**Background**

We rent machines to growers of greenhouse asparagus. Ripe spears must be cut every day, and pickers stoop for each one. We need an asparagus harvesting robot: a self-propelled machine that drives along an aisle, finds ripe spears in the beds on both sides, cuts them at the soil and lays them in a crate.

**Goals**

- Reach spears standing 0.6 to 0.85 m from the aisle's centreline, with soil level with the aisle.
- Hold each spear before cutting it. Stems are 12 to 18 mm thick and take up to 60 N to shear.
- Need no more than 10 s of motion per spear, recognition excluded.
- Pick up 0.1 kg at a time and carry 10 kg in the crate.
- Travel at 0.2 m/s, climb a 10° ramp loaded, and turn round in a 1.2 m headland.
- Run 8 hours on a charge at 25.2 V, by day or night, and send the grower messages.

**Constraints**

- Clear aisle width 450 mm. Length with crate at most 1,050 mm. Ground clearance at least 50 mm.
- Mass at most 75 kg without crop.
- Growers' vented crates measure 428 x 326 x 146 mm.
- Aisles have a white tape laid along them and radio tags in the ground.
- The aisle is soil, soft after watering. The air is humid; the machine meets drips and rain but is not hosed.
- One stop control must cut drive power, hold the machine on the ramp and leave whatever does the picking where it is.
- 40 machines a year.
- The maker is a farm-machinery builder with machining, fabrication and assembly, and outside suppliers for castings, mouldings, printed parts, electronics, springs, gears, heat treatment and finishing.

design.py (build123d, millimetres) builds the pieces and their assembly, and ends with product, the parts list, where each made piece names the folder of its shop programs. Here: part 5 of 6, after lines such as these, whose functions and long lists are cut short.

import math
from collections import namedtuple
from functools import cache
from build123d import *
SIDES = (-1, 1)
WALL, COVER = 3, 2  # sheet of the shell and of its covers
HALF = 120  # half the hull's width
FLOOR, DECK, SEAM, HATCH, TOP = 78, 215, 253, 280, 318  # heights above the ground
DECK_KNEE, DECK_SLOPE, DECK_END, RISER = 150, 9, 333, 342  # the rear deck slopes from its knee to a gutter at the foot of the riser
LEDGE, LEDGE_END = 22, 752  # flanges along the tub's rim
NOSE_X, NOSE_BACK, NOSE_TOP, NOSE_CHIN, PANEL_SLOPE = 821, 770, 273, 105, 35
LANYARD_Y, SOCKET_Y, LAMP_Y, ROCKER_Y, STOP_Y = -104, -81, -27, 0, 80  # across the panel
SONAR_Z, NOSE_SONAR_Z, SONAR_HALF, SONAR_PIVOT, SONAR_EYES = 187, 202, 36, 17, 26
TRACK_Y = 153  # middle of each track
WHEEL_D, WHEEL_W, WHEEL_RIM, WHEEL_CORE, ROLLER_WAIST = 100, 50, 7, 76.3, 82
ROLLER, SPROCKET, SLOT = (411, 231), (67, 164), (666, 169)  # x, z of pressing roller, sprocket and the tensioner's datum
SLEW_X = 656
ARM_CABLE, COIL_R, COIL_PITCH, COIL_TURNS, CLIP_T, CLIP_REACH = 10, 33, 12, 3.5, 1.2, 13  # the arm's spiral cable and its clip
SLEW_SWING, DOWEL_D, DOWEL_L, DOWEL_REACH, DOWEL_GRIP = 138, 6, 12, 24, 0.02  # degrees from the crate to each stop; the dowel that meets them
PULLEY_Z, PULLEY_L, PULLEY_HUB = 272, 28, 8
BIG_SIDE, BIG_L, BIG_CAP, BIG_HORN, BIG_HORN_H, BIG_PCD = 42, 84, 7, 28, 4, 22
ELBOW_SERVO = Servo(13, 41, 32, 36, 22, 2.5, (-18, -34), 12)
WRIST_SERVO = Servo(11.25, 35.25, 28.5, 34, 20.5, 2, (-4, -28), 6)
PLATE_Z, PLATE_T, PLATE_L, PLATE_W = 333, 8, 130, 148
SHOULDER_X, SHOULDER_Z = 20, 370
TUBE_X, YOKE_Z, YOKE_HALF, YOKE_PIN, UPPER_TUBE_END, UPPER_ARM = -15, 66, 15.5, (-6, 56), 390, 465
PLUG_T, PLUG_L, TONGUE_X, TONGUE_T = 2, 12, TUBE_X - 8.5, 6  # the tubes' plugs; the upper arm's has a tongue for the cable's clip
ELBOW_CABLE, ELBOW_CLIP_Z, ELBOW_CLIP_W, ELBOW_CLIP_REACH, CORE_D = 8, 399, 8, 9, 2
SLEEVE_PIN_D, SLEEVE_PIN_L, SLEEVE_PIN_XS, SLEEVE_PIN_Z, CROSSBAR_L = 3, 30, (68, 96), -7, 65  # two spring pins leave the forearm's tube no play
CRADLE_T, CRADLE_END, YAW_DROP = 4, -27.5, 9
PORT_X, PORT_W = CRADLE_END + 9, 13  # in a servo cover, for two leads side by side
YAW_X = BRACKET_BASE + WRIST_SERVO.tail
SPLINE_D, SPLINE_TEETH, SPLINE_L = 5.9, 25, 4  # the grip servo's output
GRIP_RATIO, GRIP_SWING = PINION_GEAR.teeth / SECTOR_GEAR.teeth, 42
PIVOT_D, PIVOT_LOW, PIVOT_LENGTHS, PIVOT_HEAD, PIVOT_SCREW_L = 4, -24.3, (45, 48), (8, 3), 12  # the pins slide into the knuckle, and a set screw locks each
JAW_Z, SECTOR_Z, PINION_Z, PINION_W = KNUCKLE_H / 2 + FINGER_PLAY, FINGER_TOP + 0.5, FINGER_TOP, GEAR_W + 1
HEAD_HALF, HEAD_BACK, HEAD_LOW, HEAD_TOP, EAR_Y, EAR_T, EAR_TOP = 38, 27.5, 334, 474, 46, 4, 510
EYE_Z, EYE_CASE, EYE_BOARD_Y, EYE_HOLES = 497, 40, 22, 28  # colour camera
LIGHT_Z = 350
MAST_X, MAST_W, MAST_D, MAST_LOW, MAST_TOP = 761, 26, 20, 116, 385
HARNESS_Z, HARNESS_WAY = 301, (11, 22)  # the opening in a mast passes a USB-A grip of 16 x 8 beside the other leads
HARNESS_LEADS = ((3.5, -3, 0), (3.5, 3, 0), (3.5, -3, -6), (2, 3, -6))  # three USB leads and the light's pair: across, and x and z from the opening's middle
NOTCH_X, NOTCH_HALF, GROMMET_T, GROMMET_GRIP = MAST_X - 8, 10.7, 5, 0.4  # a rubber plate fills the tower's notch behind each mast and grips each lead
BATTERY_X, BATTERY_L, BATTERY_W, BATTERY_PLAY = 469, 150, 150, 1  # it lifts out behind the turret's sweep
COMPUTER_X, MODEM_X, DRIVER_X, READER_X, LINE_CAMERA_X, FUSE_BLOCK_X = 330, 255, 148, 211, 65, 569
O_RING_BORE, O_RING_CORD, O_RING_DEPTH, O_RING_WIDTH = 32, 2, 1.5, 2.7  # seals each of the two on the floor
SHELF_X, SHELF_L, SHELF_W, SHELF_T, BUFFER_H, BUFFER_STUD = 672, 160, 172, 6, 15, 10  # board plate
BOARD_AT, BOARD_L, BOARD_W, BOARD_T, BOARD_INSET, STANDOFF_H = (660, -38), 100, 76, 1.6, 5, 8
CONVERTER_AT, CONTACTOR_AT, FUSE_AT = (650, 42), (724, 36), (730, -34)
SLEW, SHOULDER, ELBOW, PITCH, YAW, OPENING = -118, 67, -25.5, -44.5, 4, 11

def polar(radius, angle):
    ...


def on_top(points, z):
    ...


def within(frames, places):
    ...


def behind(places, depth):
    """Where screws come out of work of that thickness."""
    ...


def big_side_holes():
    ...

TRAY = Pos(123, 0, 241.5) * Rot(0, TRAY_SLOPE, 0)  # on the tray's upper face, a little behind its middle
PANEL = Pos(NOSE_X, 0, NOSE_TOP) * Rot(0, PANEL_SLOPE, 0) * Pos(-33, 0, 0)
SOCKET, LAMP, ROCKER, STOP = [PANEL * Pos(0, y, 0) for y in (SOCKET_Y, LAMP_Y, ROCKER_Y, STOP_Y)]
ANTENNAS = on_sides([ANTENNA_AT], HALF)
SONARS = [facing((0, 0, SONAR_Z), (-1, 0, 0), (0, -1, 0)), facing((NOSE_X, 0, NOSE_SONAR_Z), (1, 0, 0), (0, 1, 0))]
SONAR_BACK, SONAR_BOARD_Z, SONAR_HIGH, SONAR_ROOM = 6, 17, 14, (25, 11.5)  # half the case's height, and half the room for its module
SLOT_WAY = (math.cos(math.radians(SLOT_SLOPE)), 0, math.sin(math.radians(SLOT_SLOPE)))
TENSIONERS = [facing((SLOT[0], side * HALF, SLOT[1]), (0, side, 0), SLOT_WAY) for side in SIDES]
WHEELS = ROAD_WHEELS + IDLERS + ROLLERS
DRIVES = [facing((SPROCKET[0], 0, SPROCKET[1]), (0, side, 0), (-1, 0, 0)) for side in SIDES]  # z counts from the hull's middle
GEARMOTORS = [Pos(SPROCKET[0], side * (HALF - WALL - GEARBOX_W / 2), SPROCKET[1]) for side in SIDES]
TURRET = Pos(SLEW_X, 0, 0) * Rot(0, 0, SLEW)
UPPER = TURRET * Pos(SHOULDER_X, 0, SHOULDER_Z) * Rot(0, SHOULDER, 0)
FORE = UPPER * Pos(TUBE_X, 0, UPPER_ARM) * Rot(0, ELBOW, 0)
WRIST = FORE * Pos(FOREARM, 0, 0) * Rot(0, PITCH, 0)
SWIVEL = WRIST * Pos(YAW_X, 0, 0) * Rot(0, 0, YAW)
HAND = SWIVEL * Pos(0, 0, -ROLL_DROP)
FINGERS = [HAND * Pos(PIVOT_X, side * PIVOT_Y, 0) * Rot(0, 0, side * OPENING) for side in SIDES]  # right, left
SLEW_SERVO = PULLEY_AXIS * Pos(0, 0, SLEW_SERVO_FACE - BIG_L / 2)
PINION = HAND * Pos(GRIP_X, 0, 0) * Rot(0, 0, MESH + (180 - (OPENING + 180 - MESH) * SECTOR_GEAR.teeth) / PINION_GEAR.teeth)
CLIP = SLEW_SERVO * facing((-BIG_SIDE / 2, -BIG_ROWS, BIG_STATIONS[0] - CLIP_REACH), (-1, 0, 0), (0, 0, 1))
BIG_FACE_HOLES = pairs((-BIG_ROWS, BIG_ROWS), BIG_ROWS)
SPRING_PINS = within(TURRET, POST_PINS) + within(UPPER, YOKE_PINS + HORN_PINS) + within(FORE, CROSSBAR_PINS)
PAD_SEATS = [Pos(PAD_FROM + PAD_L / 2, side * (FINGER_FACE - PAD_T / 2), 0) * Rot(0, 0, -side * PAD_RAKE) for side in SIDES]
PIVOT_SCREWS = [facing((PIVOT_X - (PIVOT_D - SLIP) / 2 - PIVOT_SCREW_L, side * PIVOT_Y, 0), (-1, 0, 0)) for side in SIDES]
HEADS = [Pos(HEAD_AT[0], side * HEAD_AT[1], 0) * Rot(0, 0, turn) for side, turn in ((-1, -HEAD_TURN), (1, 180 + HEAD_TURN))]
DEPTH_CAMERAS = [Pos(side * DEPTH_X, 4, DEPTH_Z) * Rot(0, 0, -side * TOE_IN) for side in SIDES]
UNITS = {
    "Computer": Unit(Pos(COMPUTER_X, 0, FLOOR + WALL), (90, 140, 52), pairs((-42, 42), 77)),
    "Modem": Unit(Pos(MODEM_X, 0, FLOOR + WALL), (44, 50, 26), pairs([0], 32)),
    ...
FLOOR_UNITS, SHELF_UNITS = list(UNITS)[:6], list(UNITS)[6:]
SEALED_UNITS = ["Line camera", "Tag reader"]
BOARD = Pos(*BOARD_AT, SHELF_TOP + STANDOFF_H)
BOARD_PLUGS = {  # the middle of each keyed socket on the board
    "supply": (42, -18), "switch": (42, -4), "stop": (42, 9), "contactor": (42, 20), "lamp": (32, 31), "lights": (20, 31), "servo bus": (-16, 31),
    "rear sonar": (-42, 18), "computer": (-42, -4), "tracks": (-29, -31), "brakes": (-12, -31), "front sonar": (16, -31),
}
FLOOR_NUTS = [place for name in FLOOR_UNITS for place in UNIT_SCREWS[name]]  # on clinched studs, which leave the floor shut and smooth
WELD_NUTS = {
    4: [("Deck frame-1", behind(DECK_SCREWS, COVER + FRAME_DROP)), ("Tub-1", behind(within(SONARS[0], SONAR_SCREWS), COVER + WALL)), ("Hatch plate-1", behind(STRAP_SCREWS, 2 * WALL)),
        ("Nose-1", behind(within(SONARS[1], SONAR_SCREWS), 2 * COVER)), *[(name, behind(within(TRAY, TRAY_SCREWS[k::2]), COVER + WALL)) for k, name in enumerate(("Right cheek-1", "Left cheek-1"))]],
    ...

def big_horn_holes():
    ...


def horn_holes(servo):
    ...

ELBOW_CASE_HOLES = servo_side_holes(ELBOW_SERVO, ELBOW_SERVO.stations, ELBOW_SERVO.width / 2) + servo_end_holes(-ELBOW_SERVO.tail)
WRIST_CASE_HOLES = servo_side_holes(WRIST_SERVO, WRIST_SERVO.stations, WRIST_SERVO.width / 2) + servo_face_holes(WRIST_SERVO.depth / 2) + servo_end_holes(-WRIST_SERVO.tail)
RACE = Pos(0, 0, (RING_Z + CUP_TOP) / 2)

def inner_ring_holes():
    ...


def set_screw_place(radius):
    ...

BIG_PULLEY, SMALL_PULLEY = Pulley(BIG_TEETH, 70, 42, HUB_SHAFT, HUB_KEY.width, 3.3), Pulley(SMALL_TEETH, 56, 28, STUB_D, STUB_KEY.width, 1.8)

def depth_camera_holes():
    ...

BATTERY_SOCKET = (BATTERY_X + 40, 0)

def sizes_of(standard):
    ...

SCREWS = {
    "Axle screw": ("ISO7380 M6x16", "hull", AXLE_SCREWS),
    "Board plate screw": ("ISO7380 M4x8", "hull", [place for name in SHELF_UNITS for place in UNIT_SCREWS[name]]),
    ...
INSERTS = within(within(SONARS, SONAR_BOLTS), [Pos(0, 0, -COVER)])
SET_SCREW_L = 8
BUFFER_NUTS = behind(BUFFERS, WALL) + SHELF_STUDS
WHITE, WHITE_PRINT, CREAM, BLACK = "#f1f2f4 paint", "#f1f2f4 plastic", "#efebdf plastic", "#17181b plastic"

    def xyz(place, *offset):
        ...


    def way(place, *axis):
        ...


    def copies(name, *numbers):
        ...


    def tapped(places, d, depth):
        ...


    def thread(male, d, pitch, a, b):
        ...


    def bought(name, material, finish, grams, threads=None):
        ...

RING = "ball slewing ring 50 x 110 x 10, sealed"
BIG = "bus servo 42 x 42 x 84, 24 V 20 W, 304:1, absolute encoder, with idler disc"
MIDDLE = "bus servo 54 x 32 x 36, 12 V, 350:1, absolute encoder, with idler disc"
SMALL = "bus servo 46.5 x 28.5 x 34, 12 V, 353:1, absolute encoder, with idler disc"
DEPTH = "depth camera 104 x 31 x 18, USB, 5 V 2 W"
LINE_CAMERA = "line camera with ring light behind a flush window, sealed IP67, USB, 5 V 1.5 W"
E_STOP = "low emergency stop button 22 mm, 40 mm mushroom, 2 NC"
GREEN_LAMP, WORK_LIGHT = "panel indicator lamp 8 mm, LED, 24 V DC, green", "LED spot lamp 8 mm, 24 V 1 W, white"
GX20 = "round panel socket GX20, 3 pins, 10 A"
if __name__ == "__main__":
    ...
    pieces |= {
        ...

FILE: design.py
        "Gearmotor key": bought("parallel key DIN6885 A 6 x 6 x 32, steel C45", "steel C45", "steel", 8.7),
        "Sprocket key": bought("square-ended parallel key DIN6885 B 6 x 6 x 22, steel C45", "steel C45", "steel", 6.2),
        "Hub key": bought("parallel key DIN6885 A 8 x 7 x 20, steel C45", "steel C45", "steel", 8),
        "Stub key": bought("parallel key DIN6885 A 4 x 4 x 20, steel C45", "steel C45", "steel", 2.4),
        "Shaft seal": bought("rotary shaft seal 25 x 40 x 7, type A, nbr", "rubber", "black rubber", 12),
        "Sprocket": bought("sprocket 08B-1, 25 teeth, hub 22 long, bore 20, keyway 6, zinc plated", "steel C45", "zinc steel", 540),
        "Sprocket washer": bought("large or penny washer M6, 25 x 1.5, zinc steel", "steel", "zinc steel", 5.4),
        "Track": bought("roller chain track 08B-1, 126 pitches, riveted endless with no connecting link, 17 over its pins, with 63 rubber blocks 44 wide", "rubber", "#1d1e22 rubber", 2200),  # the chain under the rubber is steel
        "Computer": bought("fanless vision computer with USB and an RS-232 COM port, 9 to 36 V, 30 W", "aluminium", "black anodised aluminium", 900),
        "Modem": bought("mobile modem with two antenna sockets, USB, 5 V 2 W", "ABS", "grey plastic", 70),
        "Track driver": bought("two-channel motor driver 24 V, 2 x 15 A, with encoder inputs and USB", "aluminium", "black anodised aluminium", 150),
        "Line camera": bought(LINE_CAMERA, "ABS", BLACK, 65),
        "Line camera window": bought(LINE_CAMERA, "glass", "clear", 2.5),
        "O-ring": {"bought": f"ORING {O_RING_BORE}x{O_RING_CORD}"},
        "Tag reader": bought("radio tag reader, sealed, with a moulded-in lead, USB, 5 V 1 W", "ABS", BLACK, 55),
        "Converter": bought("DC converter 24 V to 12 V, 15 A", "aluminium", "aluminium", 240),
        "Contactor": bought("DC contactor 50 A, one make and two break poles, coil 24 V 2 W", "PA6", BLACK, 130),
        "Fuse holder": bought("fuse holder with blade fuses 40 A and 5 A", "PA6", "red plastic", 40),
        "Fuse block": bought("covered fuse block, two banks and a return bar, with blade fuses 30, 10, 7.5 and 5 A, and 10 and 5 A", "PA6", BLACK, 130),
        "Buffer": bought("rubber buffer mount 15 x 15 M4, two studs 10 mm", "rubber", "black rubber", 8, thread(True, 4, 0.7, 0, -BUFFER_STUD) + thread(True, 4, 0.7, BUFFER_H, BUFFER_H + BUFFER_STUD)),
        "Floor stud": {"bought": "STUD M4x12"},
        "Unit nut": {"bought": "ISO10511 M4"},
        "Buffer nut": {"bought": "ISO4032 M4"},
        "Standoff": bought("male-female hexagon standoff M3 x 8 + 6, 5.5 across flats, brass", "brass", "brass", 1.8, thread(True, 3, 0.5, 0, -6) + thread(False, 3, 0.5, STANDOFF_H, STANDOFF_H - 6)),
        "Stop button body": bought(E_STOP, "pa6", BLACK, 14, thread(True, 22, 1.5, -0.5, -13)),
        "Stop button head": bought(E_STOP, "pa6", "#e0281c plastic", 14),
        "Stop button nut": bought(E_STOP, "pa6", "grey plastic", 4, thread(False, 22, 1.5, -COVER, -COVER - 6)),
        "Stop button contacts": bought(E_STOP, "pa6", "grey plastic", 28),
        "Rocker switch": bought("rectangular rocker switch 31 x 25, cut-out 28.5 x 22, 2-pole, 16 A", "pa66", BLACK, 14.5),
        "Pilot lamp bezel": bought(GREEN_LAMP, "brass", "nickel", 4, thread(True, 8, 0.75, 0, -16)),
        "Pilot lamp lens": bought(GREEN_LAMP, "pc", "#2fd27a plastic", 0.1),
        "Pilot lamp nut": {"bought": "ISO4035 M8x0.75"},
        "Work light bezel": bought(WORK_LIGHT, "brass", "nickel", 4, thread(True, 8, 0.75, 0, -16)),
        "Work light lens": bought(WORK_LIGHT, "pc", "clear", 0.1),
        "Work light nut": {"bought": "ISO4035 M8x0.75"},
        "Charging socket": bought(GX20, "zinc", "nickel", 20, thread(True, 20, 1, -COVER, 11)),
        "Charging socket nut": bought(GX20, "brass", "nickel", 2.4, thread(False, 20, 1, 0, 2)),
        "Socket cap": bought("screw cap for a GX20 socket", "zinc", "nickel", 12, thread(False, 20, 1, 4, 11)),
        "Depth camera": bought(DEPTH, "aluminium", "#0c2a86 plastic", 60, tapped(depth_camera_holes(), 5, 9)),
        "Depth camera lenses": bought(DEPTH, "glass", BLACK, 1.5),
        "Colour camera": bought("colour camera module 33 x 33 with lens, USB, 5 V 1 W", "FR4", BLACK, 15),
        "Slewing ring outer": bought(RING, "bearing steel", "steel", 280),
        "Slewing ring balls": bought(RING, "bearing steel", "steel", 16),
        "Slewing ring inner": bought(RING, "bearing steel", "steel", 195, tapped(inner_ring_holes(), 5, 9.5)),
        "Big pulley": bought("timing pulley HTD 5M, 40 teeth, 15 mm belt, bore 28, keyway", "aluminium", "aluminium", 140, tapped([set_screw_place(BIG_PULLEY.hub / 2)], 4, 7)),
        "Small pulley": bought("timing pulley HTD 5M, 32 teeth, 15 mm belt, bore 12, keyway", "aluminium", "aluminium", 110, tapped([set_screw_place(SMALL_PULLEY.hub / 2)], 4, 8)),
        "Hub seal": bought("slit sealing insert 17 x 10 for a 10 mm cable, EPDM", "rubber", "black rubber", 1.8),  # shuts the hub's bore and grips the arm's cable
        "Set screw": {"bought": f"ISO4026 M4x{SET_SCREW_L}"},
        "Slew belt": bought("timing belt round-tooth 5 mm, 15 wide, endless, 320 long, 64 teeth", "rubber", "black rubber", 16) | {"flexible": True},
        "Big servo": bought(BIG, "aluminium", "#8f8b88 paint", 280, tapped(big_side_holes(), 3, 4.5) + tapped(on_top(BIG_FACE_HOLES, BIG_L / 2), 3, 6)),
        "Big servo cap": bought(BIG, "aluminium", BLACK, 22),
        "Big servo output": bought(BIG, "aluminium", "aluminium", 38, tapped(big_horn_holes(), 3, BIG_HORN_H)),
        "Elbow servo": bought(MIDDLE, "aluminium", BLACK, 105, tapped(ELBOW_CASE_HOLES, 2.5, 4)),
        "Elbow servo output": bought(MIDDLE, "aluminium", "aluminium", 13, tapped(horn_holes(ELBOW_SERVO), 2.5, 4.5)),
        "Wrist servo": bought(SMALL, "aluminium", BLACK, 71, tapped(WRIST_CASE_HOLES, 2.5, 4)),
        "Wrist servo output": bought(SMALL, "aluminium", "aluminium", 11, tapped(horn_holes(WRIST_SERVO), 2, 4.5)),
        "Grip servo output": bought(SMALL, "steel", "steel", 10, tapped(horn_holes(WRIST_SERVO)[8:], 2, 4.5) + tapped([Pos(0, 0, PINION_Z + SPLINE_L)], 2.5, 8)),
        "Pinion": bought("hardened steel servo pinion, module 0.8, 12 teeth, for a 25-tooth spline", "hardened steel", "blackened steel", 2.5),
        "Camera case nut": {"bought": "ISO4032 M5"},
        "Yoke nut": {"bought": "ISO7040 M5"},
        "Horn stud": {"bought": "STUD M4x12"},
        "Crossbar": {"bought": f"ROD M4x{CROSSBAR_L}"},
        "Sleeve pin": bought("slotted spring pin 3 x 30, stainless, ISO 8752", "stainless spring steel 301", "stainless steel", 1),
        "Sleeve nut": {"bought": "ISO10511 M3"},
        "Finger pin": bought("hardened ground pin 4 f7 x 45, stainless", "hardened stainless steel", "stainless steel", 4.4),
        "Headed pin": bought("hardened ground pin 4 f7 x 48 with a head 8 x 3, stainless", "hardened stainless steel", "stainless steel", 5.8),
        "Pivot screw": {"bought": f"ISO4026 M3x{PIVOT_SCREW_L}"},
        "Thrust washer": {"bought": "NYLON M4"},
        "Jaw pin": bought("slotted spring pin 3 x 6, stainless, ISO 8752", "stainless spring steel 301", "stainless steel", 0.2),
        "Sector pin": bought("slotted spring pin 3 x 12, stainless, ISO 8752", "stainless spring steel 301", "stainless steel", 0.4),
        "Wave washer": bought("wave spring washer 4.3 x 8 x 0.15, three waves, 1 free, 20 N at 0.7, stainless", "stainless spring steel 301", "stainless steel", 0.05) | {"flexible": True},
    }

    # Wheels in the order of WHEELS: name of the body and its joint, the wheel's copy, its side
    SIDE_NAMES = ("right", "left")
    wheels = [(f"{SIDE_NAMES[k // 4]} road wheel {k % 4 + 1}", f"Wheel-{k + 1}", k // 4) for k in range(8)]
    wheels += [(f"{name} idler", f"Wheel-{9 + k}", k) for k, name in enumerate(SIDE_NAMES)]
    wheels += [(f"{name} roller", f"Pressing roller-{1 + k}", k) for k, name in enumerate(SIDE_NAMES)]

    def bearings(k, ring):
        return copies(f"Wheel bearing {ring} ring", 2 * k + 1, 2 * k + 2)

    def ones(*names):
        return [name if name[-1].isdigit() else f"{name}-1" for name in names]

    def nth(k, *names):
        return [f"{name}-{k + 1}" for name in names]

    bodies = {
        "hull": ones("Tub"),  # also takes the slewing ring's balls, which roll round at half the turret's speed
        **{f"{name} sprocket": nth(k, "Gearmotor sleeve", "Drive shaft", "Gearmotor key", "Sprocket key", "Shaft bearing inner ring", "Shaft circlip", "Sprocket", "Sprocket washer", "Sprocket screw") for k, name in enumerate(SIDE_NAMES)},
        **{name: [copy, *nth(k, "Hub cap", "Wheel seal"), *bearings(k, "outer")] for k, (name, copy, _) in enumerate(wheels)},
        "slew pulley": ones("Big servo output", "Pulley stub", "Stub key", "Small pulley", "Set screw-2", "Stub bearing inner ring"),
        "turret": ones("Slewing ring inner", "Slew hub", "Stop dowel", "Hub seal", "Hub key", "Big pulley", "Set screw", "Turret plate", "Big servo-2", "Big servo cap-2")
        + [copy for k in (0, 1) for copy in nth(k, "Servo foot", "Turret cheek", "Spring post", "Spring pin", "Shoulder spring")],
        "upper arm": ones("Big servo output-2", "Yoke", "Cable guide", "Upper arm tube", "Right horn", "Left horn", "Upper arm plug", "Elbow clip", "Elbow servo output") + copies("Yoke gusset", 1, 2, 3, 4) + copies("Spring pin", 3, 4, 5, 6)
        + [copy for k in (0, 1) for copy in nth(k, "Yoke nut", "Horn stud", "Elbow spring")],
        "forearm": ones("Elbow servo", "Elbow sleeve", "Elbow hood", "Crossbar", "Spring pin-7", "Spring pin-8", "Forearm tube", "Forearm plug", "Sleeve pin", "Sleeve pin-2", "Wrist sleeve", "Sleeve nut", "Wrist servo"),
        "wrist": ones("Wrist servo output", "Wrist bracket", "Wrist servo-2", "Servo cover"),
        "swivel": ones("Wrist servo output-2", "Cradle", "Wrist servo-3", "Servo cover-2"),
        "hand": ones("Wrist servo output-3", "Cradle-2", "Wrist servo-4", "Knuckle", "Hand plate", "Hand plate-2", "Finger pin", "Headed pin", "Pivot screw", "Pivot screw-2", "Thrust washer", "Wave washer", "Gear hood"),
        "pinion": ones("Grip servo output", "Pinion"),
        "right finger": ones("Right finger", "Jaw gear", "Pad", "Right blade") + copies("Jaw pin", 1, 2, 3),
        "left finger": ones("Left finger", "Jaw gear-2", "Sector", "Pad-2", "Left blade") + copies("Sector pin", 1, 2, 3),
    }
    for name, (_, body, places) in SCREWS.items():
        if body not in (None, "hull"):
            bodies[body] += copies(name, *range(1, len(places) + 1))

    def hinge(name, on, moves, place, axis, limits=None, pose=0):
        return {"name": name, "type": "hinge", "on": on, "moves": moves, "at": xyz(place, 0, 0, 0), "axis": way(place, *axis), **({"range": [limit - pose for limit in limits]} if limits else {})}

    X, Y, Z, DOWN = (1, 0, 0), (0, 1, 0), (0, 0, 1), (0, 0, -1)
    SLEW_ENDS = [-180 + side * SLEW_SWING for side in SIDES]
    joints = [
        *[hinge(f"{name} track", "hull", f"{name} sprocket", Pos(SPROCKET[0], side * TRACK_Y, SPROCKET[1]), Y) for name, side in zip(SIDE_NAMES, SIDES)],
        *[hinge(name, "hull", name, Pos(*xyz(place, 0, 0, WHEEL_W / 2)), Y) for (name, _, _), place in zip(wheels, WHEELS)],
        hinge("slew", "hull", "turret", TURRET * Pos(*RACE.position), Z, SLEW_ENDS, SLEW),
        hinge("slew pulley", "hull", "slew pulley", SLEW_SERVO, Z),
        hinge("shoulder", "turret", "upper arm", UPPER, Y, (-20, 80), SHOULDER),
        hinge("elbow", "upper arm", "forearm", FORE, Y, (-65, 65), ELBOW),
        hinge("wrist pitch", "forearm", "wrist", WRIST, Y, (-100, 100), PITCH),
        hinge("wrist yaw", "wrist", "swivel", SWIVEL * Pos(0, 0, -YAW_DROP), Z, (-90, 90), YAW),
        hinge("hand roll", "swivel", "hand", HAND, X, (-90, 90)),
        hinge("grip", "hand", "pinion", PINION, DOWN, (0, GRIP_SWING / GRIP_RATIO), OPENING / GRIP_RATIO),
        hinge("left finger", "hand", "left finger", FINGERS[1], Z),
        hinge("right finger", "hand", "right finger", FINGERS[0], Z),
    ]

    # Each weld nut's copy, with the piece that carries it and its place
    nuts = [(f"M{d} weld nut-{k + 1}", *seat) for d in WELD_NUTS for k, seat in enumerate((host, place) for host, places in WELD_NUTS[d] for place in places)]

    joins = [
        # Projection welds on the nuts, MIG on the steel, TIG on the upper arm; all before coating
        *[[nut, host, "weld"] for nut, host, _ in nuts],
        *[[a, b, "weld"] for a, b in (ones("Bulkhead", "Tub"), ones("Battery tray", "Tub"), ones("Deck frame", "Tub"), ones("Hatch plate", "Tower"), ones("Doubler", "Tower"), ones("Upper arm tube", "Yoke"))],
        *[[f"Tensioner gusset-{k + 1}", f"Tensioner-{k // 2 + 1}", "weld"] for k in range(4)],
        ["Head plate-1", "Right mast-1", "weld"], ["Head plate-2", "Left mast-1", "weld"],
        *[[gusset, other, "weld"] for gusset in copies("Yoke gusset", 1, 2, 3, 4) for other in ones("Yoke", "Upper arm tube")],
        *[[horn, "Upper arm tube-1", "weld"] for horn in ones("Right horn", "Left horn")],  # lap seams round each foot, in a jig that stands in for the servo
        ["Horn stud-1", "Right horn-1", "press"], ["Horn stud-2", "Left horn-1", "press"],  # clinched into the sheet
        *[[pin, host, "press"] for pin in copies("Sleeve pin", 1, 2) for host in ones("Elbow sleeve", "Forearm tube")],
        ["Forearm plug-1", "Forearm tube-1", "glue"], *[[*nth(k, "Guide pin", "Slider"), "press"] for k in (0, 1)],
        *[[ring, copy, "press"] for k, (_, copy, _) in enumerate(wheels) for ring in bearings(k, "outer") + nth(k, "Wheel seal")],

        *[[f"Hub cap-{k + 1}", copy, "snap"] for k, (_, copy, _) in enumerate(wheels)],
        *[[*nth(k, a, b), "press"] for k in (0, 1) for a, b in (("Shaft bearing inner ring", "Drive shaft"), ("Shaft bearing outer ring", "Bearing housing"), ("Shaft seal", "Bearing housing"))],
        *[[f"Insert-{k + 1}", host, "press"] for k, host in enumerate(copies("Sonar case", 1, 1, 2, 2))],  # knurled, and melted in with a hot iron
        *[[f"Floor stud-{k + 1}", "Tub-1", "press"] for k in range(len(FLOOR_NUTS))],  # clinched into the sheet
        *[[pin, host, "press"] for name, hosts in (("Jaw pin", ones("Right finger", "Jaw gear")), ("Sector pin", ones("Sector", "Left finger", "Jaw gear-2"))) for pin in copies(name, 1, 2, 3) for host in hosts],
        ["Stop dowel-1", "Slew hub-1", "press"], ["Stub bearing inner ring-1", "Pulley stub-1", "press"],
        ["Stub bearing outer ring-1", "Stub plate-1", "glue"],  # retaining compound, which sets once the stub has centred the plate
        *[[*ones(a, b), "snap"] for a, b in (("Hole plug", "Nose"), ("Rocker switch", "Nose"), ("Cable bush", "Tub"), ("Cover bush", "Nose"))],
        *[[*ones(f"{name} sealant", name), "glue"] for name in ("Tub", "Tower", "Lid", "Nose")],
        *[[*ones(a, b), "glue"] for a, b in (("Deck gasket", "Deck frame"), ("Hatch gasket", "Deck frame"), ("Ledge seal", "Tower"), ("Ledge seal-2", "Tower"), ("Nose seal", "Nose"), ("Harness grommet", "Tower"), ("Harness grommet-2", "Tower"))],
        ["Pad-1", "Right finger-1", "glue"], ["Pad-2", "Left finger-1", "glue"], ["Battery pad-1", "Battery strap-1", "glue"], ["Lid seal-1", "Tower-1", "glue"], ["Hub seal-1", "Slew hub-1", "press"],
        ["Pilot lamp lens-1", "Pilot lamp bezel-1", "press"], *[[*nth(k, "Work light lens", "Work light bezel"), "press"] for k in (0, 1)],  # each lamp is sold with its lens sealed in
        ["Crate-1", "Tray-1", "rests"],
    ]

    def put(names, source=Z, travel=100, **more):
        return {"put": ones(*names) if isinstance(names, list) else [names] if names[0] == "@" else ones(names), "from": list(source), "travel": travel, **more}

    def first(*names):
        return {"put": ones(*names)}

    def group(name, steps, source=Z, travel=100, **more):
        return [{"group": name, "steps": steps}, put(f"@{name}", source, travel, **more)]

    def each(name, places, numbers=None, travel=40):
        """Puts copies in along their own axes, those that lie alike in one step."""
        steps = {}
        for k in numbers or range(1, len(places) + 1):
            steps.setdefault(tuple(way(places[k - 1])), []).append(f"{name}-{k}")
        return [put(names, source, travel) for source, names in steps.items()]

    def fasten(name, *numbers):
        standard, _, places = SCREWS[name]
        return each(name, places, numbers, sizes_of(standard)[2] + 3)

    def with_nuts(name):
        """A piece of sheet, then its weld nuts."""
        steps = {}
        for nut, host, place in nuts:
            if [host] == ones(name):
                steps.setdefault(tuple(way(place)), []).append(nut)
        return [first(name), *[put(names, source, 10) for source, names in steps.items()]]

    def welded(name, source, travel):
        return group(f"{name.lower().replace('-', ' ')} with nuts", with_nuts(name), source, travel)

    def sealed(name):
        return {"put": [f"{name} sealant-1"], "in_place": "poured"}

    def fit_units(names):
        return [put(name, way(UNITS[name].place), 250) for name in names]

    def fit_sealed(k, *parts):
        place = UNITS[SEALED_UNITS[k]].place
        return group(SEALED_UNITS[k].lower(), [first(SEALED_UNITS[k], *parts), put(nth(k, "O-ring"), way(place, *DOWN), 15)], way(place), 250)

    def fit_wheel(k):
        out, back = way(WHEELS[k]), way(WHEELS[k], 0, 0, -1)
        rings = [[bearings(k, "inner")[n], bearings(k, "outer")[n]] for n in (0, 1)]
        return [*group(wheels[k][0], [first(wheels[k][1]), put(rings[0], back, 30), put(nth(k, "Wheel seal"), back, 20), put(rings[1], out, 30)], out, 60), put(f"Wheel circlip-{k + 1}", out, 20), put(f"Hub cap-{k + 1}", out, 20)]

    def fit_side(k):
        name, out, back = SIDE_NAMES[k], way(DRIVES[k]), way(DRIVES[k], 0, 0, -1)
        shaft = [first(*nth(k, "Drive shaft")), put(nth(k, "Shaft bearing inner ring", "Shaft bearing outer ring"), back, 80), put(nth(k, "Shaft circlip"), back, 70), put(nth(k, "Gearmotor key"), (-1, 0, 0), 30),
                 put(nth(k, "Bearing housing"), out, 50), put(nth(k, "Shaft seal"), out, 40), put(nth(k, "Sprocket key"), (-1, 0, 0), 50)]
        frame = [*with_nuts(f"Tensioner-{k + 1}"), *[put(f"Tensioner gusset-{2 * k + n + 1}", way(TENSIONERS[k], 0, side, 0), 20) for n, side in enumerate(SIDES)]]
        idler = [first(*nth(k, "Slider")), put(nth(k, "Guide pin"), out, 20), put(nth(k, "Idler axle"), back, 40), *fit_wheel(8 + k)]
        tensioning = [*frame, *group(f"{name} slide", idler, back, 100), put(f"Axle nut-{k + 3}", out, 30)]
        jack = [first(*nth(k, "Tension screw")), put(nth(k, "Lock nut"), SLOT_WAY, 70)]
        return [
            *welded(f"{name.title()} cheek", out, 60), *fasten("Cheek bolt", 2 * k + 1, 2 * k + 2),
            *group(f"{name} drive shaft", shaft, out, 120), *fasten("Housing screw", *range(4 * k + 1, 4 * k + 5)),
            put(nth(k, "Sprocket"), out, 50), put(nth(k, "Sprocket washer"), out, 20), *fasten("Sprocket screw", k + 1),
            *group(f"{name} tensioner", tensioning, out, 80), *fasten("Tensioner bolt", *range(4 * k + 1, 4 * k + 5)),
            *group(f"{name} tension screw", jack, way(TENSIONERS[k], -1, 0, 0), 70),
            *[step for n in range(4 * k, 4 * k + 4) for step in fit_wheel(n)],
            {"put": nth(k, "Track"), "in_place": "wound"},  # an endless loop, slipped over the wheels while the idler is run back and the pressing roller is off
            *group(f"{name} pressing roller", [first(*nth(k, "Roller axle")), *fit_wheel(10 + k)], out, 90), put(f"Axle nut-{k + 1}", back, 30),
            put(f"{name.title()} guard", out, 70), *fasten("Guard bolt", 2 * k + 1, 2 * k + 2),
        ]

    def fit_sonar(k):
        out = way(SONARS[k])
        case = [first(*nth(k, "Sonar case")), *each("Insert", INSERTS, (2 * k + 1, 2 * k + 2)), put(nth(k, "Sonar"), way(SONARS[k], 0, 0, -1), 30), *fasten("Sonar screw", 2 * k + 1, 2 * k + 2),
                put(nth(k, "Sonar back"), way(SONARS[k], 0, 0, -1), 20), *fasten("Sonar back screw", 2 * k + 1, 2 * k + 2)]
        return [put(("Cable bush", "Cover bush")[k], out, 20), put(nth(k, "Sonar bracket"), out, 40), *fasten("Sonar bracket screw", 2 * k + 1, 2 * k + 2), *group(f"sonar {k + 1}", case, out, 50), *fasten("Sonar bolt", 2 * k + 1, 2 * k + 2)]

    def fit_head(k):
        name, front, back = SIDE_NAMES[k], way(HEADS[k], 0, -1, 0), way(HEADS[k], 0, 1, 0)
        depth = [put(nth(2 * k + n, "Depth camera", "Depth camera lenses"), way(HEADS[k] * DEPTH_CAMERAS[n], 0, -1, 0), 25) for n in (0, 1)]
        housing = [first(*nth(k, "Head housing")), *depth, *fasten("Depth camera bolt", 2 * k + 1, 2 * k + 2),
                   put(nth(k, "Work light bezel", "Work light lens"), front, 60), put(nth(k, "Work light nut"), back, 30)]
        eye = [first(*nth(k, "Camera case")), put(nth(k, "Colour camera"), back, 50), *fasten("Colour camera screw", 2 * k + 1, 2 * k + 2),
               put(nth(k, "Camera back"), back, 20), *fasten("Camera back screw", *range(4 * k + 1, 4 * k + 5))]
        mast = [first(f"{name.title()} mast"), *welded(f"Head plate-{k + 1}", front, 20),
                *group(f"{name} depth cameras", housing, front, 40), *fasten("Head bolt", 2 * k + 1, 2 * k + 2),
                *group(f"{name} colour camera", eye, front, 60), *fasten("Camera case bolt", 2 * k + 1, 2 * k + 2), put(copies("Camera case nut", 2 * k + 1, 2 * k + 2), back, 20)]
        return [*group(f"{name} sensor head", mast, way(DRIVES[k]), 100), *fasten("Mast bolt", 2 * k + 1, 2 * k + 2)]

    def servo(k):
        return nth(k, "Wrist servo", "Wrist servo output")

    electronics = [first("Board plate"), put(copies("Standoff", *range(1, 7)), Z, 20), put("Control board", Z, 50), *fasten("Board screw"), *fit_units(SHELF_UNITS), *fasten("Board plate screw")]
    slew_motor = [first(*nth(0, "Big servo", "Big servo cap", "Big servo output")), put("Servo bracket", Z, 30), *fasten("Slew servo screw"), put("Pulley stub", Z, 60), *fasten("Stub screw"),
                  put("Stub key", X, 40), put("Small pulley", Z, 50), put("Set screw-2", Y, 12), put(["Stub bearing inner ring", "Stub bearing outer ring"], Z, 20),
                  put("Stub plate", Z, 20), *fasten("Stub plate screw"), put("Cable clip", (-1, 0, 0), 20), *fasten("Clip screw")]
    tower = [
        *with_nuts("Tower"), *welded("Hatch plate", DOWN, 40), put("Doubler", DOWN, 80), sealed("Tower"),
        *each("Antenna", ANTENNAS), *each("Antenna nut", behind(ANTENNAS, WALL)), put(copies("Ledge seal", 1, 2), DOWN, 20), *[put(nth(k, "Harness grommet"), way(DRIVES[k]), 20) for k in (0, 1)],
        put("Slew cup", Z, 30), put(["Slewing ring outer", "Slewing ring balls", "Slewing ring inner"], Z, 30), *fasten("Ring screw"),
        *group("slew hub", [first("Slew hub"), put("Stop dowel", way(TURRET, *X), 20), put("Hub seal", Z, 30), put("Hub key", way(TURRET, *X), 40)], Z, 80), put("Turret plate", Z, 30), *fasten("Turret plate screw"),
        put("Big pulley", DOWN, 60), put("Set screw", way(TURRET, *Y), 12), *group("slew motor", slew_motor, DOWN, 70),
        {"put": ["Slew belt-1"], "in_place": "wound"},  # an endless belt, hung on the small pulley before its plate goes on and slipped over the big one while the bracket is loose
        *fasten("Servo bracket screw"),
    ]
    shoulder = [first(*nth(1, "Big servo", "Big servo cap", "Big servo output")), put(copies("Servo foot", 1, 2), DOWN, 20), *fasten("Shoulder servo screw")]
    upper_arm = [
        first("Yoke"), put("Upper arm tube", way(UPPER), 30), put(copies("Yoke gusset", 1, 2, 3, 4), way(UPPER), 30),
        *[step for k, side in enumerate(SIDES) for step in group(f"{SIDE_NAMES[k]} horn", [first(f"{SIDE_NAMES[k].title()} horn"), put(nth(k, "Horn stud"), way(UPPER, 0, -side, 0), 15)], way(UPPER, 0, side, 0), 40)],
        *each("Spring pin", SPRING_PINS, (3, 4, 5, 6)), *fasten("Yoke pin screw"),
        put("Cable guide", way(UPPER, *DOWN), 20), *fasten("Yoke bolt"), put(copies("Yoke nut", 1, 2), way(UPPER, *DOWN), 15),
        put("Upper arm plug", way(UPPER), 30), *fasten("Plug screw"), put("Elbow clip", way(UPPER, *X), 30), *fasten("Elbow clip screw"),
    ]
    forearm = [
        first("Elbow servo", "Elbow servo output"), put("Elbow sleeve", way(FORE, *X), 30), *fasten("Elbow servo screw"), put("Elbow hood", way(FORE), 20), *fasten("Hood screw"),
        *group("forearm tube", [first("Forearm tube"), put("Forearm plug", way(FORE, -1, 0, 0), 10)], way(FORE, *X), 60), put(copies("Sleeve pin", 1, 2), way(FORE, 0, -1, 0), 35),
        put("Wrist sleeve", way(FORE, *X), 70), *fasten("Sleeve bolt"), put("Sleeve nut", way(FORE, *Y), 10),
        put("Crossbar", way(FORE, *Y), 80), *each("Spring pin", SPRING_PINS, (7, 8)), put(servo(0), way(FORE, *X), 30), *fasten("Pitch servo screw"), *fasten("Tongue screw"),
    ]
    yaw = [first(*servo(1)), put("Wrist bracket", way(WRIST, -1, 0, 0), 30), *fasten("Yaw servo screw"), put("Servo cover", way(WRIST), 50), *fasten("Yaw cover screw")]
    gearing = [each("Jaw pin", [HAND] * 3), [put("Sector", way(HAND), 20), *each("Sector pin", [HAND] * 3)]]
    fingers = [[first(f"{name.title()} finger"), put(nth(k, "Jaw gear"), way(FINGERS[k], -1, 0, 0), 30), *gearing[k],
                put(nth(k, "Pad"), way(FINGERS[k] * PAD_SEATS[k], 0, -side, 0), 30), put(f"{name.title()} blade", way(HAND, *DOWN), 20), *fasten(f"{name.title()} blade screw")]
               for k, (name, side) in enumerate(zip(SIDE_NAMES, SIDES))]
    hand = [
        first("Knuckle"), *[put(nth(k, "Hand plate"), way(HAND, 0, side, 0), 20) for k, side in enumerate(SIDES)], *fasten("Hand plate screw", 3, 4, 7, 8),
        *group("left finger", fingers[1], way(HAND, *X), 60), *group("right finger", fingers[0], way(HAND, 0, -1, 0), 50), put("Thrust washer", way(HAND, -0.96, 0.28, 0), 20), put("Finger pin", way(HAND), 50),
        *group("headed pin", [first("Headed pin"), put("Wave washer", way(HAND, *DOWN), 55)], way(HAND), 55),  # pushed down until the blades wipe, then locked
        *each("Pivot screw", within(HAND, PIVOT_SCREWS), travel=20),
        put(["Wrist servo-4", "Grip servo output"], way(HAND, -1, 0, 0), 40), *fasten("Hand plate screw", 1, 2, 5, 6), put("Pinion", way(PINION), 20), *fasten("Pinion screw"),
    ]
    panel, inside = way(PANEL), way(PANEL, *DOWN)
    nose = [
        *with_nuts("Nose"), sealed("Nose"), put("Nose seal", (-1, 0, 0), 10), put(["Stop button body", "Stop button head"], panel, 30), put("Stop button nut", inside, 30), put("Stop button contacts", inside, 30), put("Rocker switch", panel, 40),
        put(["Pilot lamp bezel", "Pilot lamp lens"], panel, 30), put("Pilot lamp nut", inside, 30), put("Charging socket", inside, 30), put("Charging socket nut", panel, 20), put("Socket cap", panel, 20),
        *fasten("Lanyard screw"), put("Lanyard nut", inside, 10), put("Hole plug", X, 20), *fit_sonar(1),
    ]
    order = [
        *with_nuts("Tub"), *welded("Bulkhead", X, 60), put("Battery tray", Z, 200), *welded("Deck frame", Z, 100), sealed("Tub"), *each("Floor stud", behind(FLOOR_NUTS, 0), travel=15),
        put(copies("Cross axle", 1, 2, 3, 4), DOWN, 30), *fasten("Axle screw"),
        *[step for k, side in enumerate(SIDES) for step in ({"put": nth(k, "Gearmotor", "Gearmotor sleeve"), "path": [[0, -side * (LEDGE + WALL), 0], [0, 0, 200]]}, *fasten("Gearmotor screw", 2 * k + 1, 2 * k + 2))],
        {"put": ["Computer-1"], "path": [[0, 0, 35], [85, 0, 0], [0, 0, 250]]}, *fit_units([name for name in FLOOR_UNITS[1:] if name not in SEALED_UNITS]),
        *fit_sealed(0, "Line camera window"), *fit_sealed(1), *each("Unit nut", FLOOR_NUTS, travel=180),
        put(copies("Buffer", 1, 2, 3, 4), Z, 250), *group("electronics", electronics, Z, 250), *each("Buffer nut", BUFFER_NUTS, travel=15),
        put("Deck gasket", Z, 100), *fit_sonar(0), *fit_side(0), *fit_side(1),
        put("Battery", Z, 250), put("Hatch gasket", Z, 20), put(copies("Hatch washer", 1, 2), Z, 10), *group("tower", tower, Z, 180), *fasten("Hatch bolt"), *fasten("Tower bolt"),
        *group("shoulder servo", shoulder, Z, 40), *fasten("Foot screw"), *group("upper arm", upper_arm, way(UPPER), 80), *fasten("Yoke screw"),
        *[put(nth(k, "Turret cheek"), way(TURRET, 0, side, 0), 40) for k, side in enumerate(SIDES)], *fasten("Turret cheek bolt"),
        *[step for k, side in enumerate(SIDES) for step in group(f"spring post {k + 1}", [first(*nth(k, "Spring post")), *each("Spring pin", SPRING_PINS, (k + 1,)), *fasten("Post pin screw", k + 1)], way(TURRET, 0, side, 0), 40)],
        *fasten("Post bolt"),
        *group("forearm", forearm, way(FORE, *X), 80), *fasten("Horn screw"),
        *group("yaw servo", yaw, way(WRIST, *X), 50), *fasten("Wrist bracket screw"),
        put("Cradle", way(SWIVEL, *DOWN), 20), *fasten("Yaw horn screw"), put(servo(2), way(SWIVEL, *DOWN), 25), put("Servo cover-2", way(SWIVEL, -1, 0, 0), 50), *fasten("Roll servo screw"),
        put("Cradle-2", way(HAND, *X), 30), *fasten("Roll horn screw"), *group("hand", hand, way(HAND, *X), 40), *fasten("Grip servo screw"),
        put("Gear hood", way(HAND), 20), *fasten("Gear hood screw"),
        *[put(nth(k, name), way(TURRET, 0, side, 0), 30) for name in ("Shoulder spring", "Elbow spring") for k, side in enumerate(SIDES)],
        *group("battery strap", [first("Battery strap"), put("Battery pad", DOWN, 20)], Z, 40), *fasten("Strap screw"),
        put("Lid gasket", Z, 30), put(copies("Lid washer", 1, 2, 3, 4), Z, 10), put("Lid seal", (-1, 0, 0), 10), *group("lid", [first("Lid"), sealed("Lid")], Z, 15), *fasten("Lid screw"), *fasten("Lid bolt"),
        *group("nose", nose, way(PANEL, *X), 80), *fasten("Nose bolt"), *fit_head(0), *fit_head(1),
        {"put": ["Rear deck-1"], "path": [[0, 0, 3], [-DECK_END, 0, DECK_END * math.tan(math.radians(DECK_SLOPE))]]}, *fasten("Deck screw"),
        put("Tray", way(TRAY), 60), *fasten("Tray screw"), put("Crate", way(TRAY), 200),
    ]

    # Supply: the battery gives 25.2 V and 40 A at most, through a 40 A and a 5 A fuse; it charges at the panel's socket, through the charge port of its
    #   protection board, which shuts on a short, over 29.4 V and when the cells are hot. Each cable holds all the cores of its circuit, the return among them; the hull carries no current.
    # Logic rail, 24 V 5 A, through the rocker switch: control board (with 5 V 1 A for itself and both sonars), pilot lamp, work lights and computer, whose USB ports
    #   give 5 V 3 A to four depth cameras, two colour cameras, the line camera, the tag reader and the modem, and read the tracks' counts and faults from their driver.
    #   The computer commands the board over RS-232, from its COM port to the board's MAX202, in the cable that also feeds it.
    #   Each head's sleeve holds three USB leads and its light's pair. The modem has a coaxial lead to the antenna on each side of the tower.
    # Drive rail, 24 V 40 A in 2 x 6 mm2, through the contactor, whose coil the control board drives in series with both contacts of the stop button, to the fuse block:
    #   track driver (30 A fuse, 2 x 4 mm2; 15 A to each gear motor, whose cable also carries the encoder's leads and the brake's, 0.4 A from the board's brake output),
    #   slew servo (3 A; 5 A fuse, 2 x 1 mm2), shoulder servo (4.5 A; 7.5 A fuse, 2 x 1 mm2) and converter (10 A fuse, 2 x 1.5 mm2).
    #   The robot drives and picks by turns, so this rail never carries tracks and arm together.
    # Servo rail, 12 V 15 A in 2 x 2.5 mm2 from the converter to the block's second bank: elbow servo (4 A; 5 A fuse, 2 x 1 mm2), and the three wrist servos (2.3 A each)
    #   with the grip servo (0.7 A; 10 A fuse, 2 x 1 mm2).
    # The stop button sets both track brakes, whose coils it feeds. As the contactor drops, its break poles short the shoulder's and the elbow's pair behind their fuses:
    #   the motors then brake through their drivers' diodes. These servos have no holding brake: where the hand cuts, the springs balance shoulder and elbow within 1.5 N m,
    #   about the friction of their gearing, so the arm stays or creeps; a raised arm sinks, damped, toward that balance.
    # Every servo holds its own driver and encoder, and hangs on a crimped drop from its pair and from the board's RS-485 bus; no servo's plug carries another's current.
    #   The arm's cable has three pairs and the bus, and turns with the turret as a spiral under the hub. Two pairs go on up the upper arm, and one along the forearm.
    #   The jacket ends in a clip on the upper arm; its six cores cross the elbow in a loop between the horns, which is still slack with the elbow fully folded.
    BACK, RIGHT = (-1, 0, 0), (0, -1, 0)

    def lead(d, *runs, finish="black rubber"):
        """Each run is a body, its frame, and the points of the way, each with its direction."""
        return {"d": d, "finish": finish, "through": [[body, xyz(frame, *point), way(frame, *Vector(heading).normalized())] for body, frame, *stops in runs for point, heading in stops]}

    def inboard(d, *stops, **more):
        return lead(d, ("hull", Pos(), *stops), **more)

    def lid_of(name, x=0, y=0):
        return xyz(UNITS[name].place, x, y, UNITS[name].size[2])

    def plug(name):
        return xyz(BOARD, *BOARD_PLUGS[name], BOARD_T + 7)

    def beside_battery(y, z):
        return ((BATTERY_X + 85, y, z), BACK), ((BATTERY_X - 85, y, z), BACK)

    def spiral():
        """Every quarter turn of the arm's cable under the hub."""
        rise = COIL_PITCH / math.tau / COIL_R
        return [((SLEW_X + polar(COIL_R, a)[0], polar(COIL_R, a)[1], CLIP.position.Z + COIL_PITCH * a / 360), (*polar(1, a + 90), rise)) for a in range(90, int(360 * COIL_TURNS) + 1, 90)]

    def to_panel(name, place, depth):
        end = (place * Pos(0, 0, -depth)).position
        return inboard(4, (plug(name), Z), ((725, (end.Y + plug(name)[1]) / 2, 162), (1, end.Y / 80, 0)), ((772 - depth / 2, end.Y, 215), Z), (end, way(PANEL)))

    def elbow_core(k, colour):
        """One of the cores that fan out of the jacket and lie side by side in the elbow's loop."""
        y = k * (CORE_D + 0.1)
        start = (JACKET_X + (1 if k % 2 > 1 else -1), k * 1.1, JACKET_END)
        return lead(CORE_D, ("upper arm", UPPER, (start, Z), ((TUBE_X - 17, y, UPPER_ARM - 43), BACK), ((TUBE_X - 40, y, UPPER_ARM - 47), BACK), ((TUBE_X - 56, y, UPPER_ARM - 27), (0.1, 0, 1))),
                    ("forearm", FORE, ((-32, y, HOOD_Z + 1), (1, 0, 0.3)), ((-7, y, HOOD_Z), X)), finish=f"{colour} plastic")

    JACKET_X, JACKET_END = TONGUE_X + CLIP_T + ELBOW_CABLE / 2, ELBOW_CLIP_Z + ELBOW_CLIP_W
    HOOD_Z, COVER_Z, SPLICE = ELBOW_SERVO.width / 2 + 4.5, -WRIST_SERVO.depth / 2 - 3.3, (-16, 0, 356.5)
    BATTERY_LEAD, CHARGE_LEAD, YAW_PORT = BATTERY_SOCKET[0] - 8, BATTERY_SOCKET[0] + 10, YAW_X + PORT_X
    cables = [
        lead(1, ("hull", SOCKET, ((2, 0, 14), X), ((24, -6, 12), X), ((42, -14, 6), RIGHT), ((25, -28, 3), BACK), ((-5, LANYARD_Y - SOCKET_Y, 1), BACK)), finish="stainless steel"),  # the socket cap's lanyard
        inboard(10, ((BATTERY_LEAD, -24, HATCH + 9), RIGHT), ((BATTERY_LEAD, -55, HATCH + 11), RIGHT), ((BATTERY_LEAD, -85, HATCH - 19), DOWN), ((550, -87, 208), X), ((640, -90, 196), (1, 0, -0.2)), ((700, -76, 178), (1, 0.6, -0.5)),
                (lid_of("Fuse holder", 0, -12), DOWN), finish="red rubber"),
        inboard(5, ((CHARGE_LEAD, -24, HATCH + 9), RIGHT), ((CHARGE_LEAD, -62, HATCH + 10), RIGHT), ((CHARGE_LEAD, -85, HATCH - 14), DOWN), ((560, -84, 230), X), ((720, -81, 230), X), (xyz(SOCKET, 0, 0, -10.5), way(PANEL))),
        inboard(10, (xyz(UNITS["Fuse holder"].place, 0, 22, 13), Y), (xyz(UNITS["Contactor"].place, FUSE_AT[0] - CONTACTOR_AT[0], -18, 13), Y), finish="red rubber"),
        inboard(4, (lid_of("Fuse holder"), Z), ((716, -45, 142), (-1, -0.7, 0)), (plug("supply"), DOWN), finish="red rubber"),
        inboard(10, (lid_of("Contactor", 6, 8), Z), ((698, 56, 182), (-1, 0.3, 0)), ((610, 56, 164), (-1, -0.1, -0.4)), (lid_of("Fuse block", 4, 46), DOWN), finish="red rubber"),
        inboard(5, (xyz(UNITS["Contactor"].place, 0, 18, 28), Y), ((700, 80, 130), BACK), ((625, 80, 124), BACK), (xyz(UNITS["Fuse block"].place, 17, 48, 28), BACK)),  # from the break poles
        inboard(4, (plug("contactor"), Z), ((712, 2, 136), (0.5, 1, 0)), (xyz(UNITS["Contactor"].place, -8, -18, 32), Y)),
        inboard(6, (lid_of("Fuse block", 8, 30), Z), ((602, 30, 154), X), (lid_of("Converter", -25, -12), DOWN), finish="red rubber"),
        inboard(7, (lid_of("Converter", -25, -26), Z), ((601, 15, 156), BACK), (lid_of("Fuse block", 8, 14), DOWN), finish="red rubber"),
        inboard(9, (xyz(UNITS["Fuse block"].place, 6, 55, 23), Y), ((541, 89, 110), (-1, 0, 0.2)), ((385, 89, 160), BACK), ((300, 36, 158), (-1, -0.5, 0)), ((215, 10, 155), BACK), (lid_of("Track driver", 24, 10), DOWN)),
        inboard(4, (plug("tracks"), Z), ((605, -80, 140), (-1, -0.3, 0.1)), *beside_battery(-84, 142), ((350, -52, 140), (-1, 0.8, 0)), ((300, -30, 148), (-1, 0.4, 0)), ((205, -10, 140), BACK), (lid_of("Track driver", 24, -10), DOWN)),
        inboard(4, (lid_of("Track driver", 24, 24), Z), ((200, 27, 138), X), ((270, 32, 148), X), (lid_of("Computer", -38, 30), DOWN)),
        *[inboard(7, (lid_of("Track driver", -15, side * 20), Z), ((140, side * 26, 180), (0.2, side * 0.2, 1)), ((172, side * 55, 202), (1, side, 0)), (xyz(motor, 135, 0, 18), DOWN)) for motor, side in zip(GEARMOTORS, SIDES)],
        inboard(6, (plug("computer"), Z), ((592, -72, 150), (-1, -1, 0.3)), *beside_battery(-94, 156), ((352, -80, 158), (-1, 0.8, 0)), (lid_of("Computer", 4, -58), DOWN)),
        inboard(4, (lid_of("Computer", -38, 0), Z), ((274, 0, 150), BACK), (lid_of("Modem"), DOWN)),
        inboard(4, (lid_of("Computer", -38, 12), Z), ((260, 4, 172), BACK), ((105, 0, 155), BACK), (lid_of("Line camera"), DOWN)),
        inboard(4, (lid_of("Computer", -38, -8), Z), ((255, -5, 160), BACK), ((READER_X, 0, 105), DOWN), ((READER_X, 0, FLOOR + 2 * WALL), DOWN)),
        inboard(4, (plug("rear sonar"), Z), ((596, -30, 178), (-1, -0.6, 0.3)), *beside_battery(-82, 198), ((335, -40, 172), (-1, 0.8, -0.2)), ((290, -18, 176), (-1, 0.3, 0)), ((40, 0, SONAR_Z), BACK), (xyz(SONARS[0], 0, 0, SONAR_BOARD_Z - BOARD_T), BACK)),
        inboard(4, (plug("front sonar"), Z), ((705, -68, 140), X), ((742, -58, 146), (1, 0.7, 0.4)), ((770, -22, 182), (1, 0.8, 0.7)), ((800, 0, NOSE_SONAR_Z), X), ((NOSE_X, 0, NOSE_SONAR_Z), X), (xyz(SONARS[1], 0, 0, SONAR_BOARD_Z - BOARD_T), X)),
        to_panel("stop", STOP, 47), to_panel("lamp", LAMP, 18), to_panel("switch", ROCKER, 26),
        inboard(4, (plug("brakes"), Z), ((625, -84, 134), (-1, -0.3, 0)), *beside_battery(-90, 136), ((300, -40, 141), (-1, 0.4, 0)), ((205, -22, 134), BACK), (lid_of("Track driver", 24, -22), DOWN)),
        inboard(3, (plug("lights"), Z), ((660, 40, 156), (-0.6, 1, 0)), ((615, 78, 160), (-1, 0.4, 0.2)), *beside_battery(80, 170), (lid_of("Computer", 32, 40), DOWN)),
        *[inboard(3, (xyz(antenna, 0, 0, -12), (0, -side, 0)), ((680, side * 84, 275), (-0.6, -side * 0.3, -1)), ((590, side * 92, 222), BACK), ((450, side * 94, 218), BACK), ((383, side * 84, 186), (-1, -side * 0.4, -0.7)),
                  ((310, side * 26, 168), (-1, -side * 0.5, 0)), (lid_of("Modem", 8, side * 18), DOWN)) for antenna, side in zip(ANTENNAS, SIDES)],
        *[inboard(9, (lid_of("Computer", 18, side * 41), Z), ((376, side * 72, 178), (1, side * 1.1, 0)), ((425, side * 105, 150), (1, 0, -1)), ((495, side * 104, 100), X),  # each head's harness sags to drip clear of the plugs
                  ((575, side * 104, 150), (1, 0, 1)), ((690, side * 92, 212), (1, -side * 0.2, 1)), ((732, side * 96, 282), (1, side * 0.3, 0.7)), finish=WHITE_PRINT) for side in SIDES],
        *[inboard(d, ((732, side * (96 - x * 0.7), 284 + z * 0.7), (1, side * 0.3, 0.7)), ((MAST_X + x, side * (HALF - GROMMET_T), HARNESS_Z + z), (0, side, 0)), ((MAST_X + x, side * (HALF + COVER), HARNESS_Z + z), (0, side, 0)),
                  ((MAST_X + 6 + x * 0.7, side * (HALF + 17 - z * 0.7), HARNESS_Z + 28), Z), finish=WHITE_PRINT) for side in SIDES for d, x, z in HARNESS_LEADS],  # its leads pass the grommet one by one
        *[inboard(9, *[((MAST_X + 6, side * (HALF + 19), z), Z) for z in (HARNESS_Z + 28, MAST_TOP)], finish=WHITE_PRINT) for side in SIDES],  # and rise inside the mast
        *[lead(d, ("hull", head, ((-side * 8.5 + x, 35.2 + y, MAST_TOP), Z), *branch)) for side, head in zip(SIDES, HEADS) for d, x, y, branch in (  # each head's harness fans out
            (3.5, 0, 2.5, [((0, 62, 455), (0, 0.2, 1)), ((0, 53, EYE_Z), RIGHT), ((0, EYE_BOARD_Y + BOARD_T, EYE_Z), RIGHT)]),
            (3.5, -side * 2.2, -1, [((-side * 14, HEAD_BACK - 4, 413), RIGHT)]),
            (3.5, side * 2.2, -1, [((side * 4, 37, 405), (side, -0.2, 1)), ((side * 14, HEAD_BACK - 4, 413), RIGHT)]),
            (2, side * 2.5, 2.5, [((side * 2, 41, MAST_TOP + 8), (side, 0.3, 0)), ((side * 7, 41, 375), DOWN), ((0, 41, LIGHT_Z + 4), DOWN)]))],
        inboard(4, (plug("servo bus"), Z), ((610, -7, 146), BACK), (lid_of("Fuse block", 8, -7), DOWN)),
        inboard(5, (lid_of("Fuse block", 0, -50), Z), ((606, -57, 164), (1, -0.1, 0.4)), ((690, -58, 196), X), (xyz(SLEW_SERVO, 0, -BIG_SIDE / 2, 5 - BIG_L / 2), Y)),
        lead(ARM_CABLE, ("hull", Pos(), (lid_of("Fuse block", 0, -36), Z), ((606, -43, 162), (1, -0.1, 0.4)), ((668, -46, CLIP.position.Z), X), (xyz(CLIP, 0, 0, CLIP_T + ARM_CABLE / 2), Y), *spiral(),
                         ((SLEW_X, -COIL_R - 2, 216), X), ((SLEW_X + 22, -3, 246), (-0.7, 0.5, 0.7))),
             ("turret", TURRET, ((0, 0, PULLEY_Z + 6), Z), ((0, 0, PLATE_Z - 4), Z), (SPLICE, (-6, 0, 5)))),
        lead(5, ("turret", TURRET, (SPLICE, (-1, -1, 0.8)), ((-32, -22, 370), (0, -1, 0.4)), ((-16, -38, 376), X), ((SHOULDER_X - BIG_SIDE / 2, -38, 376), X))),
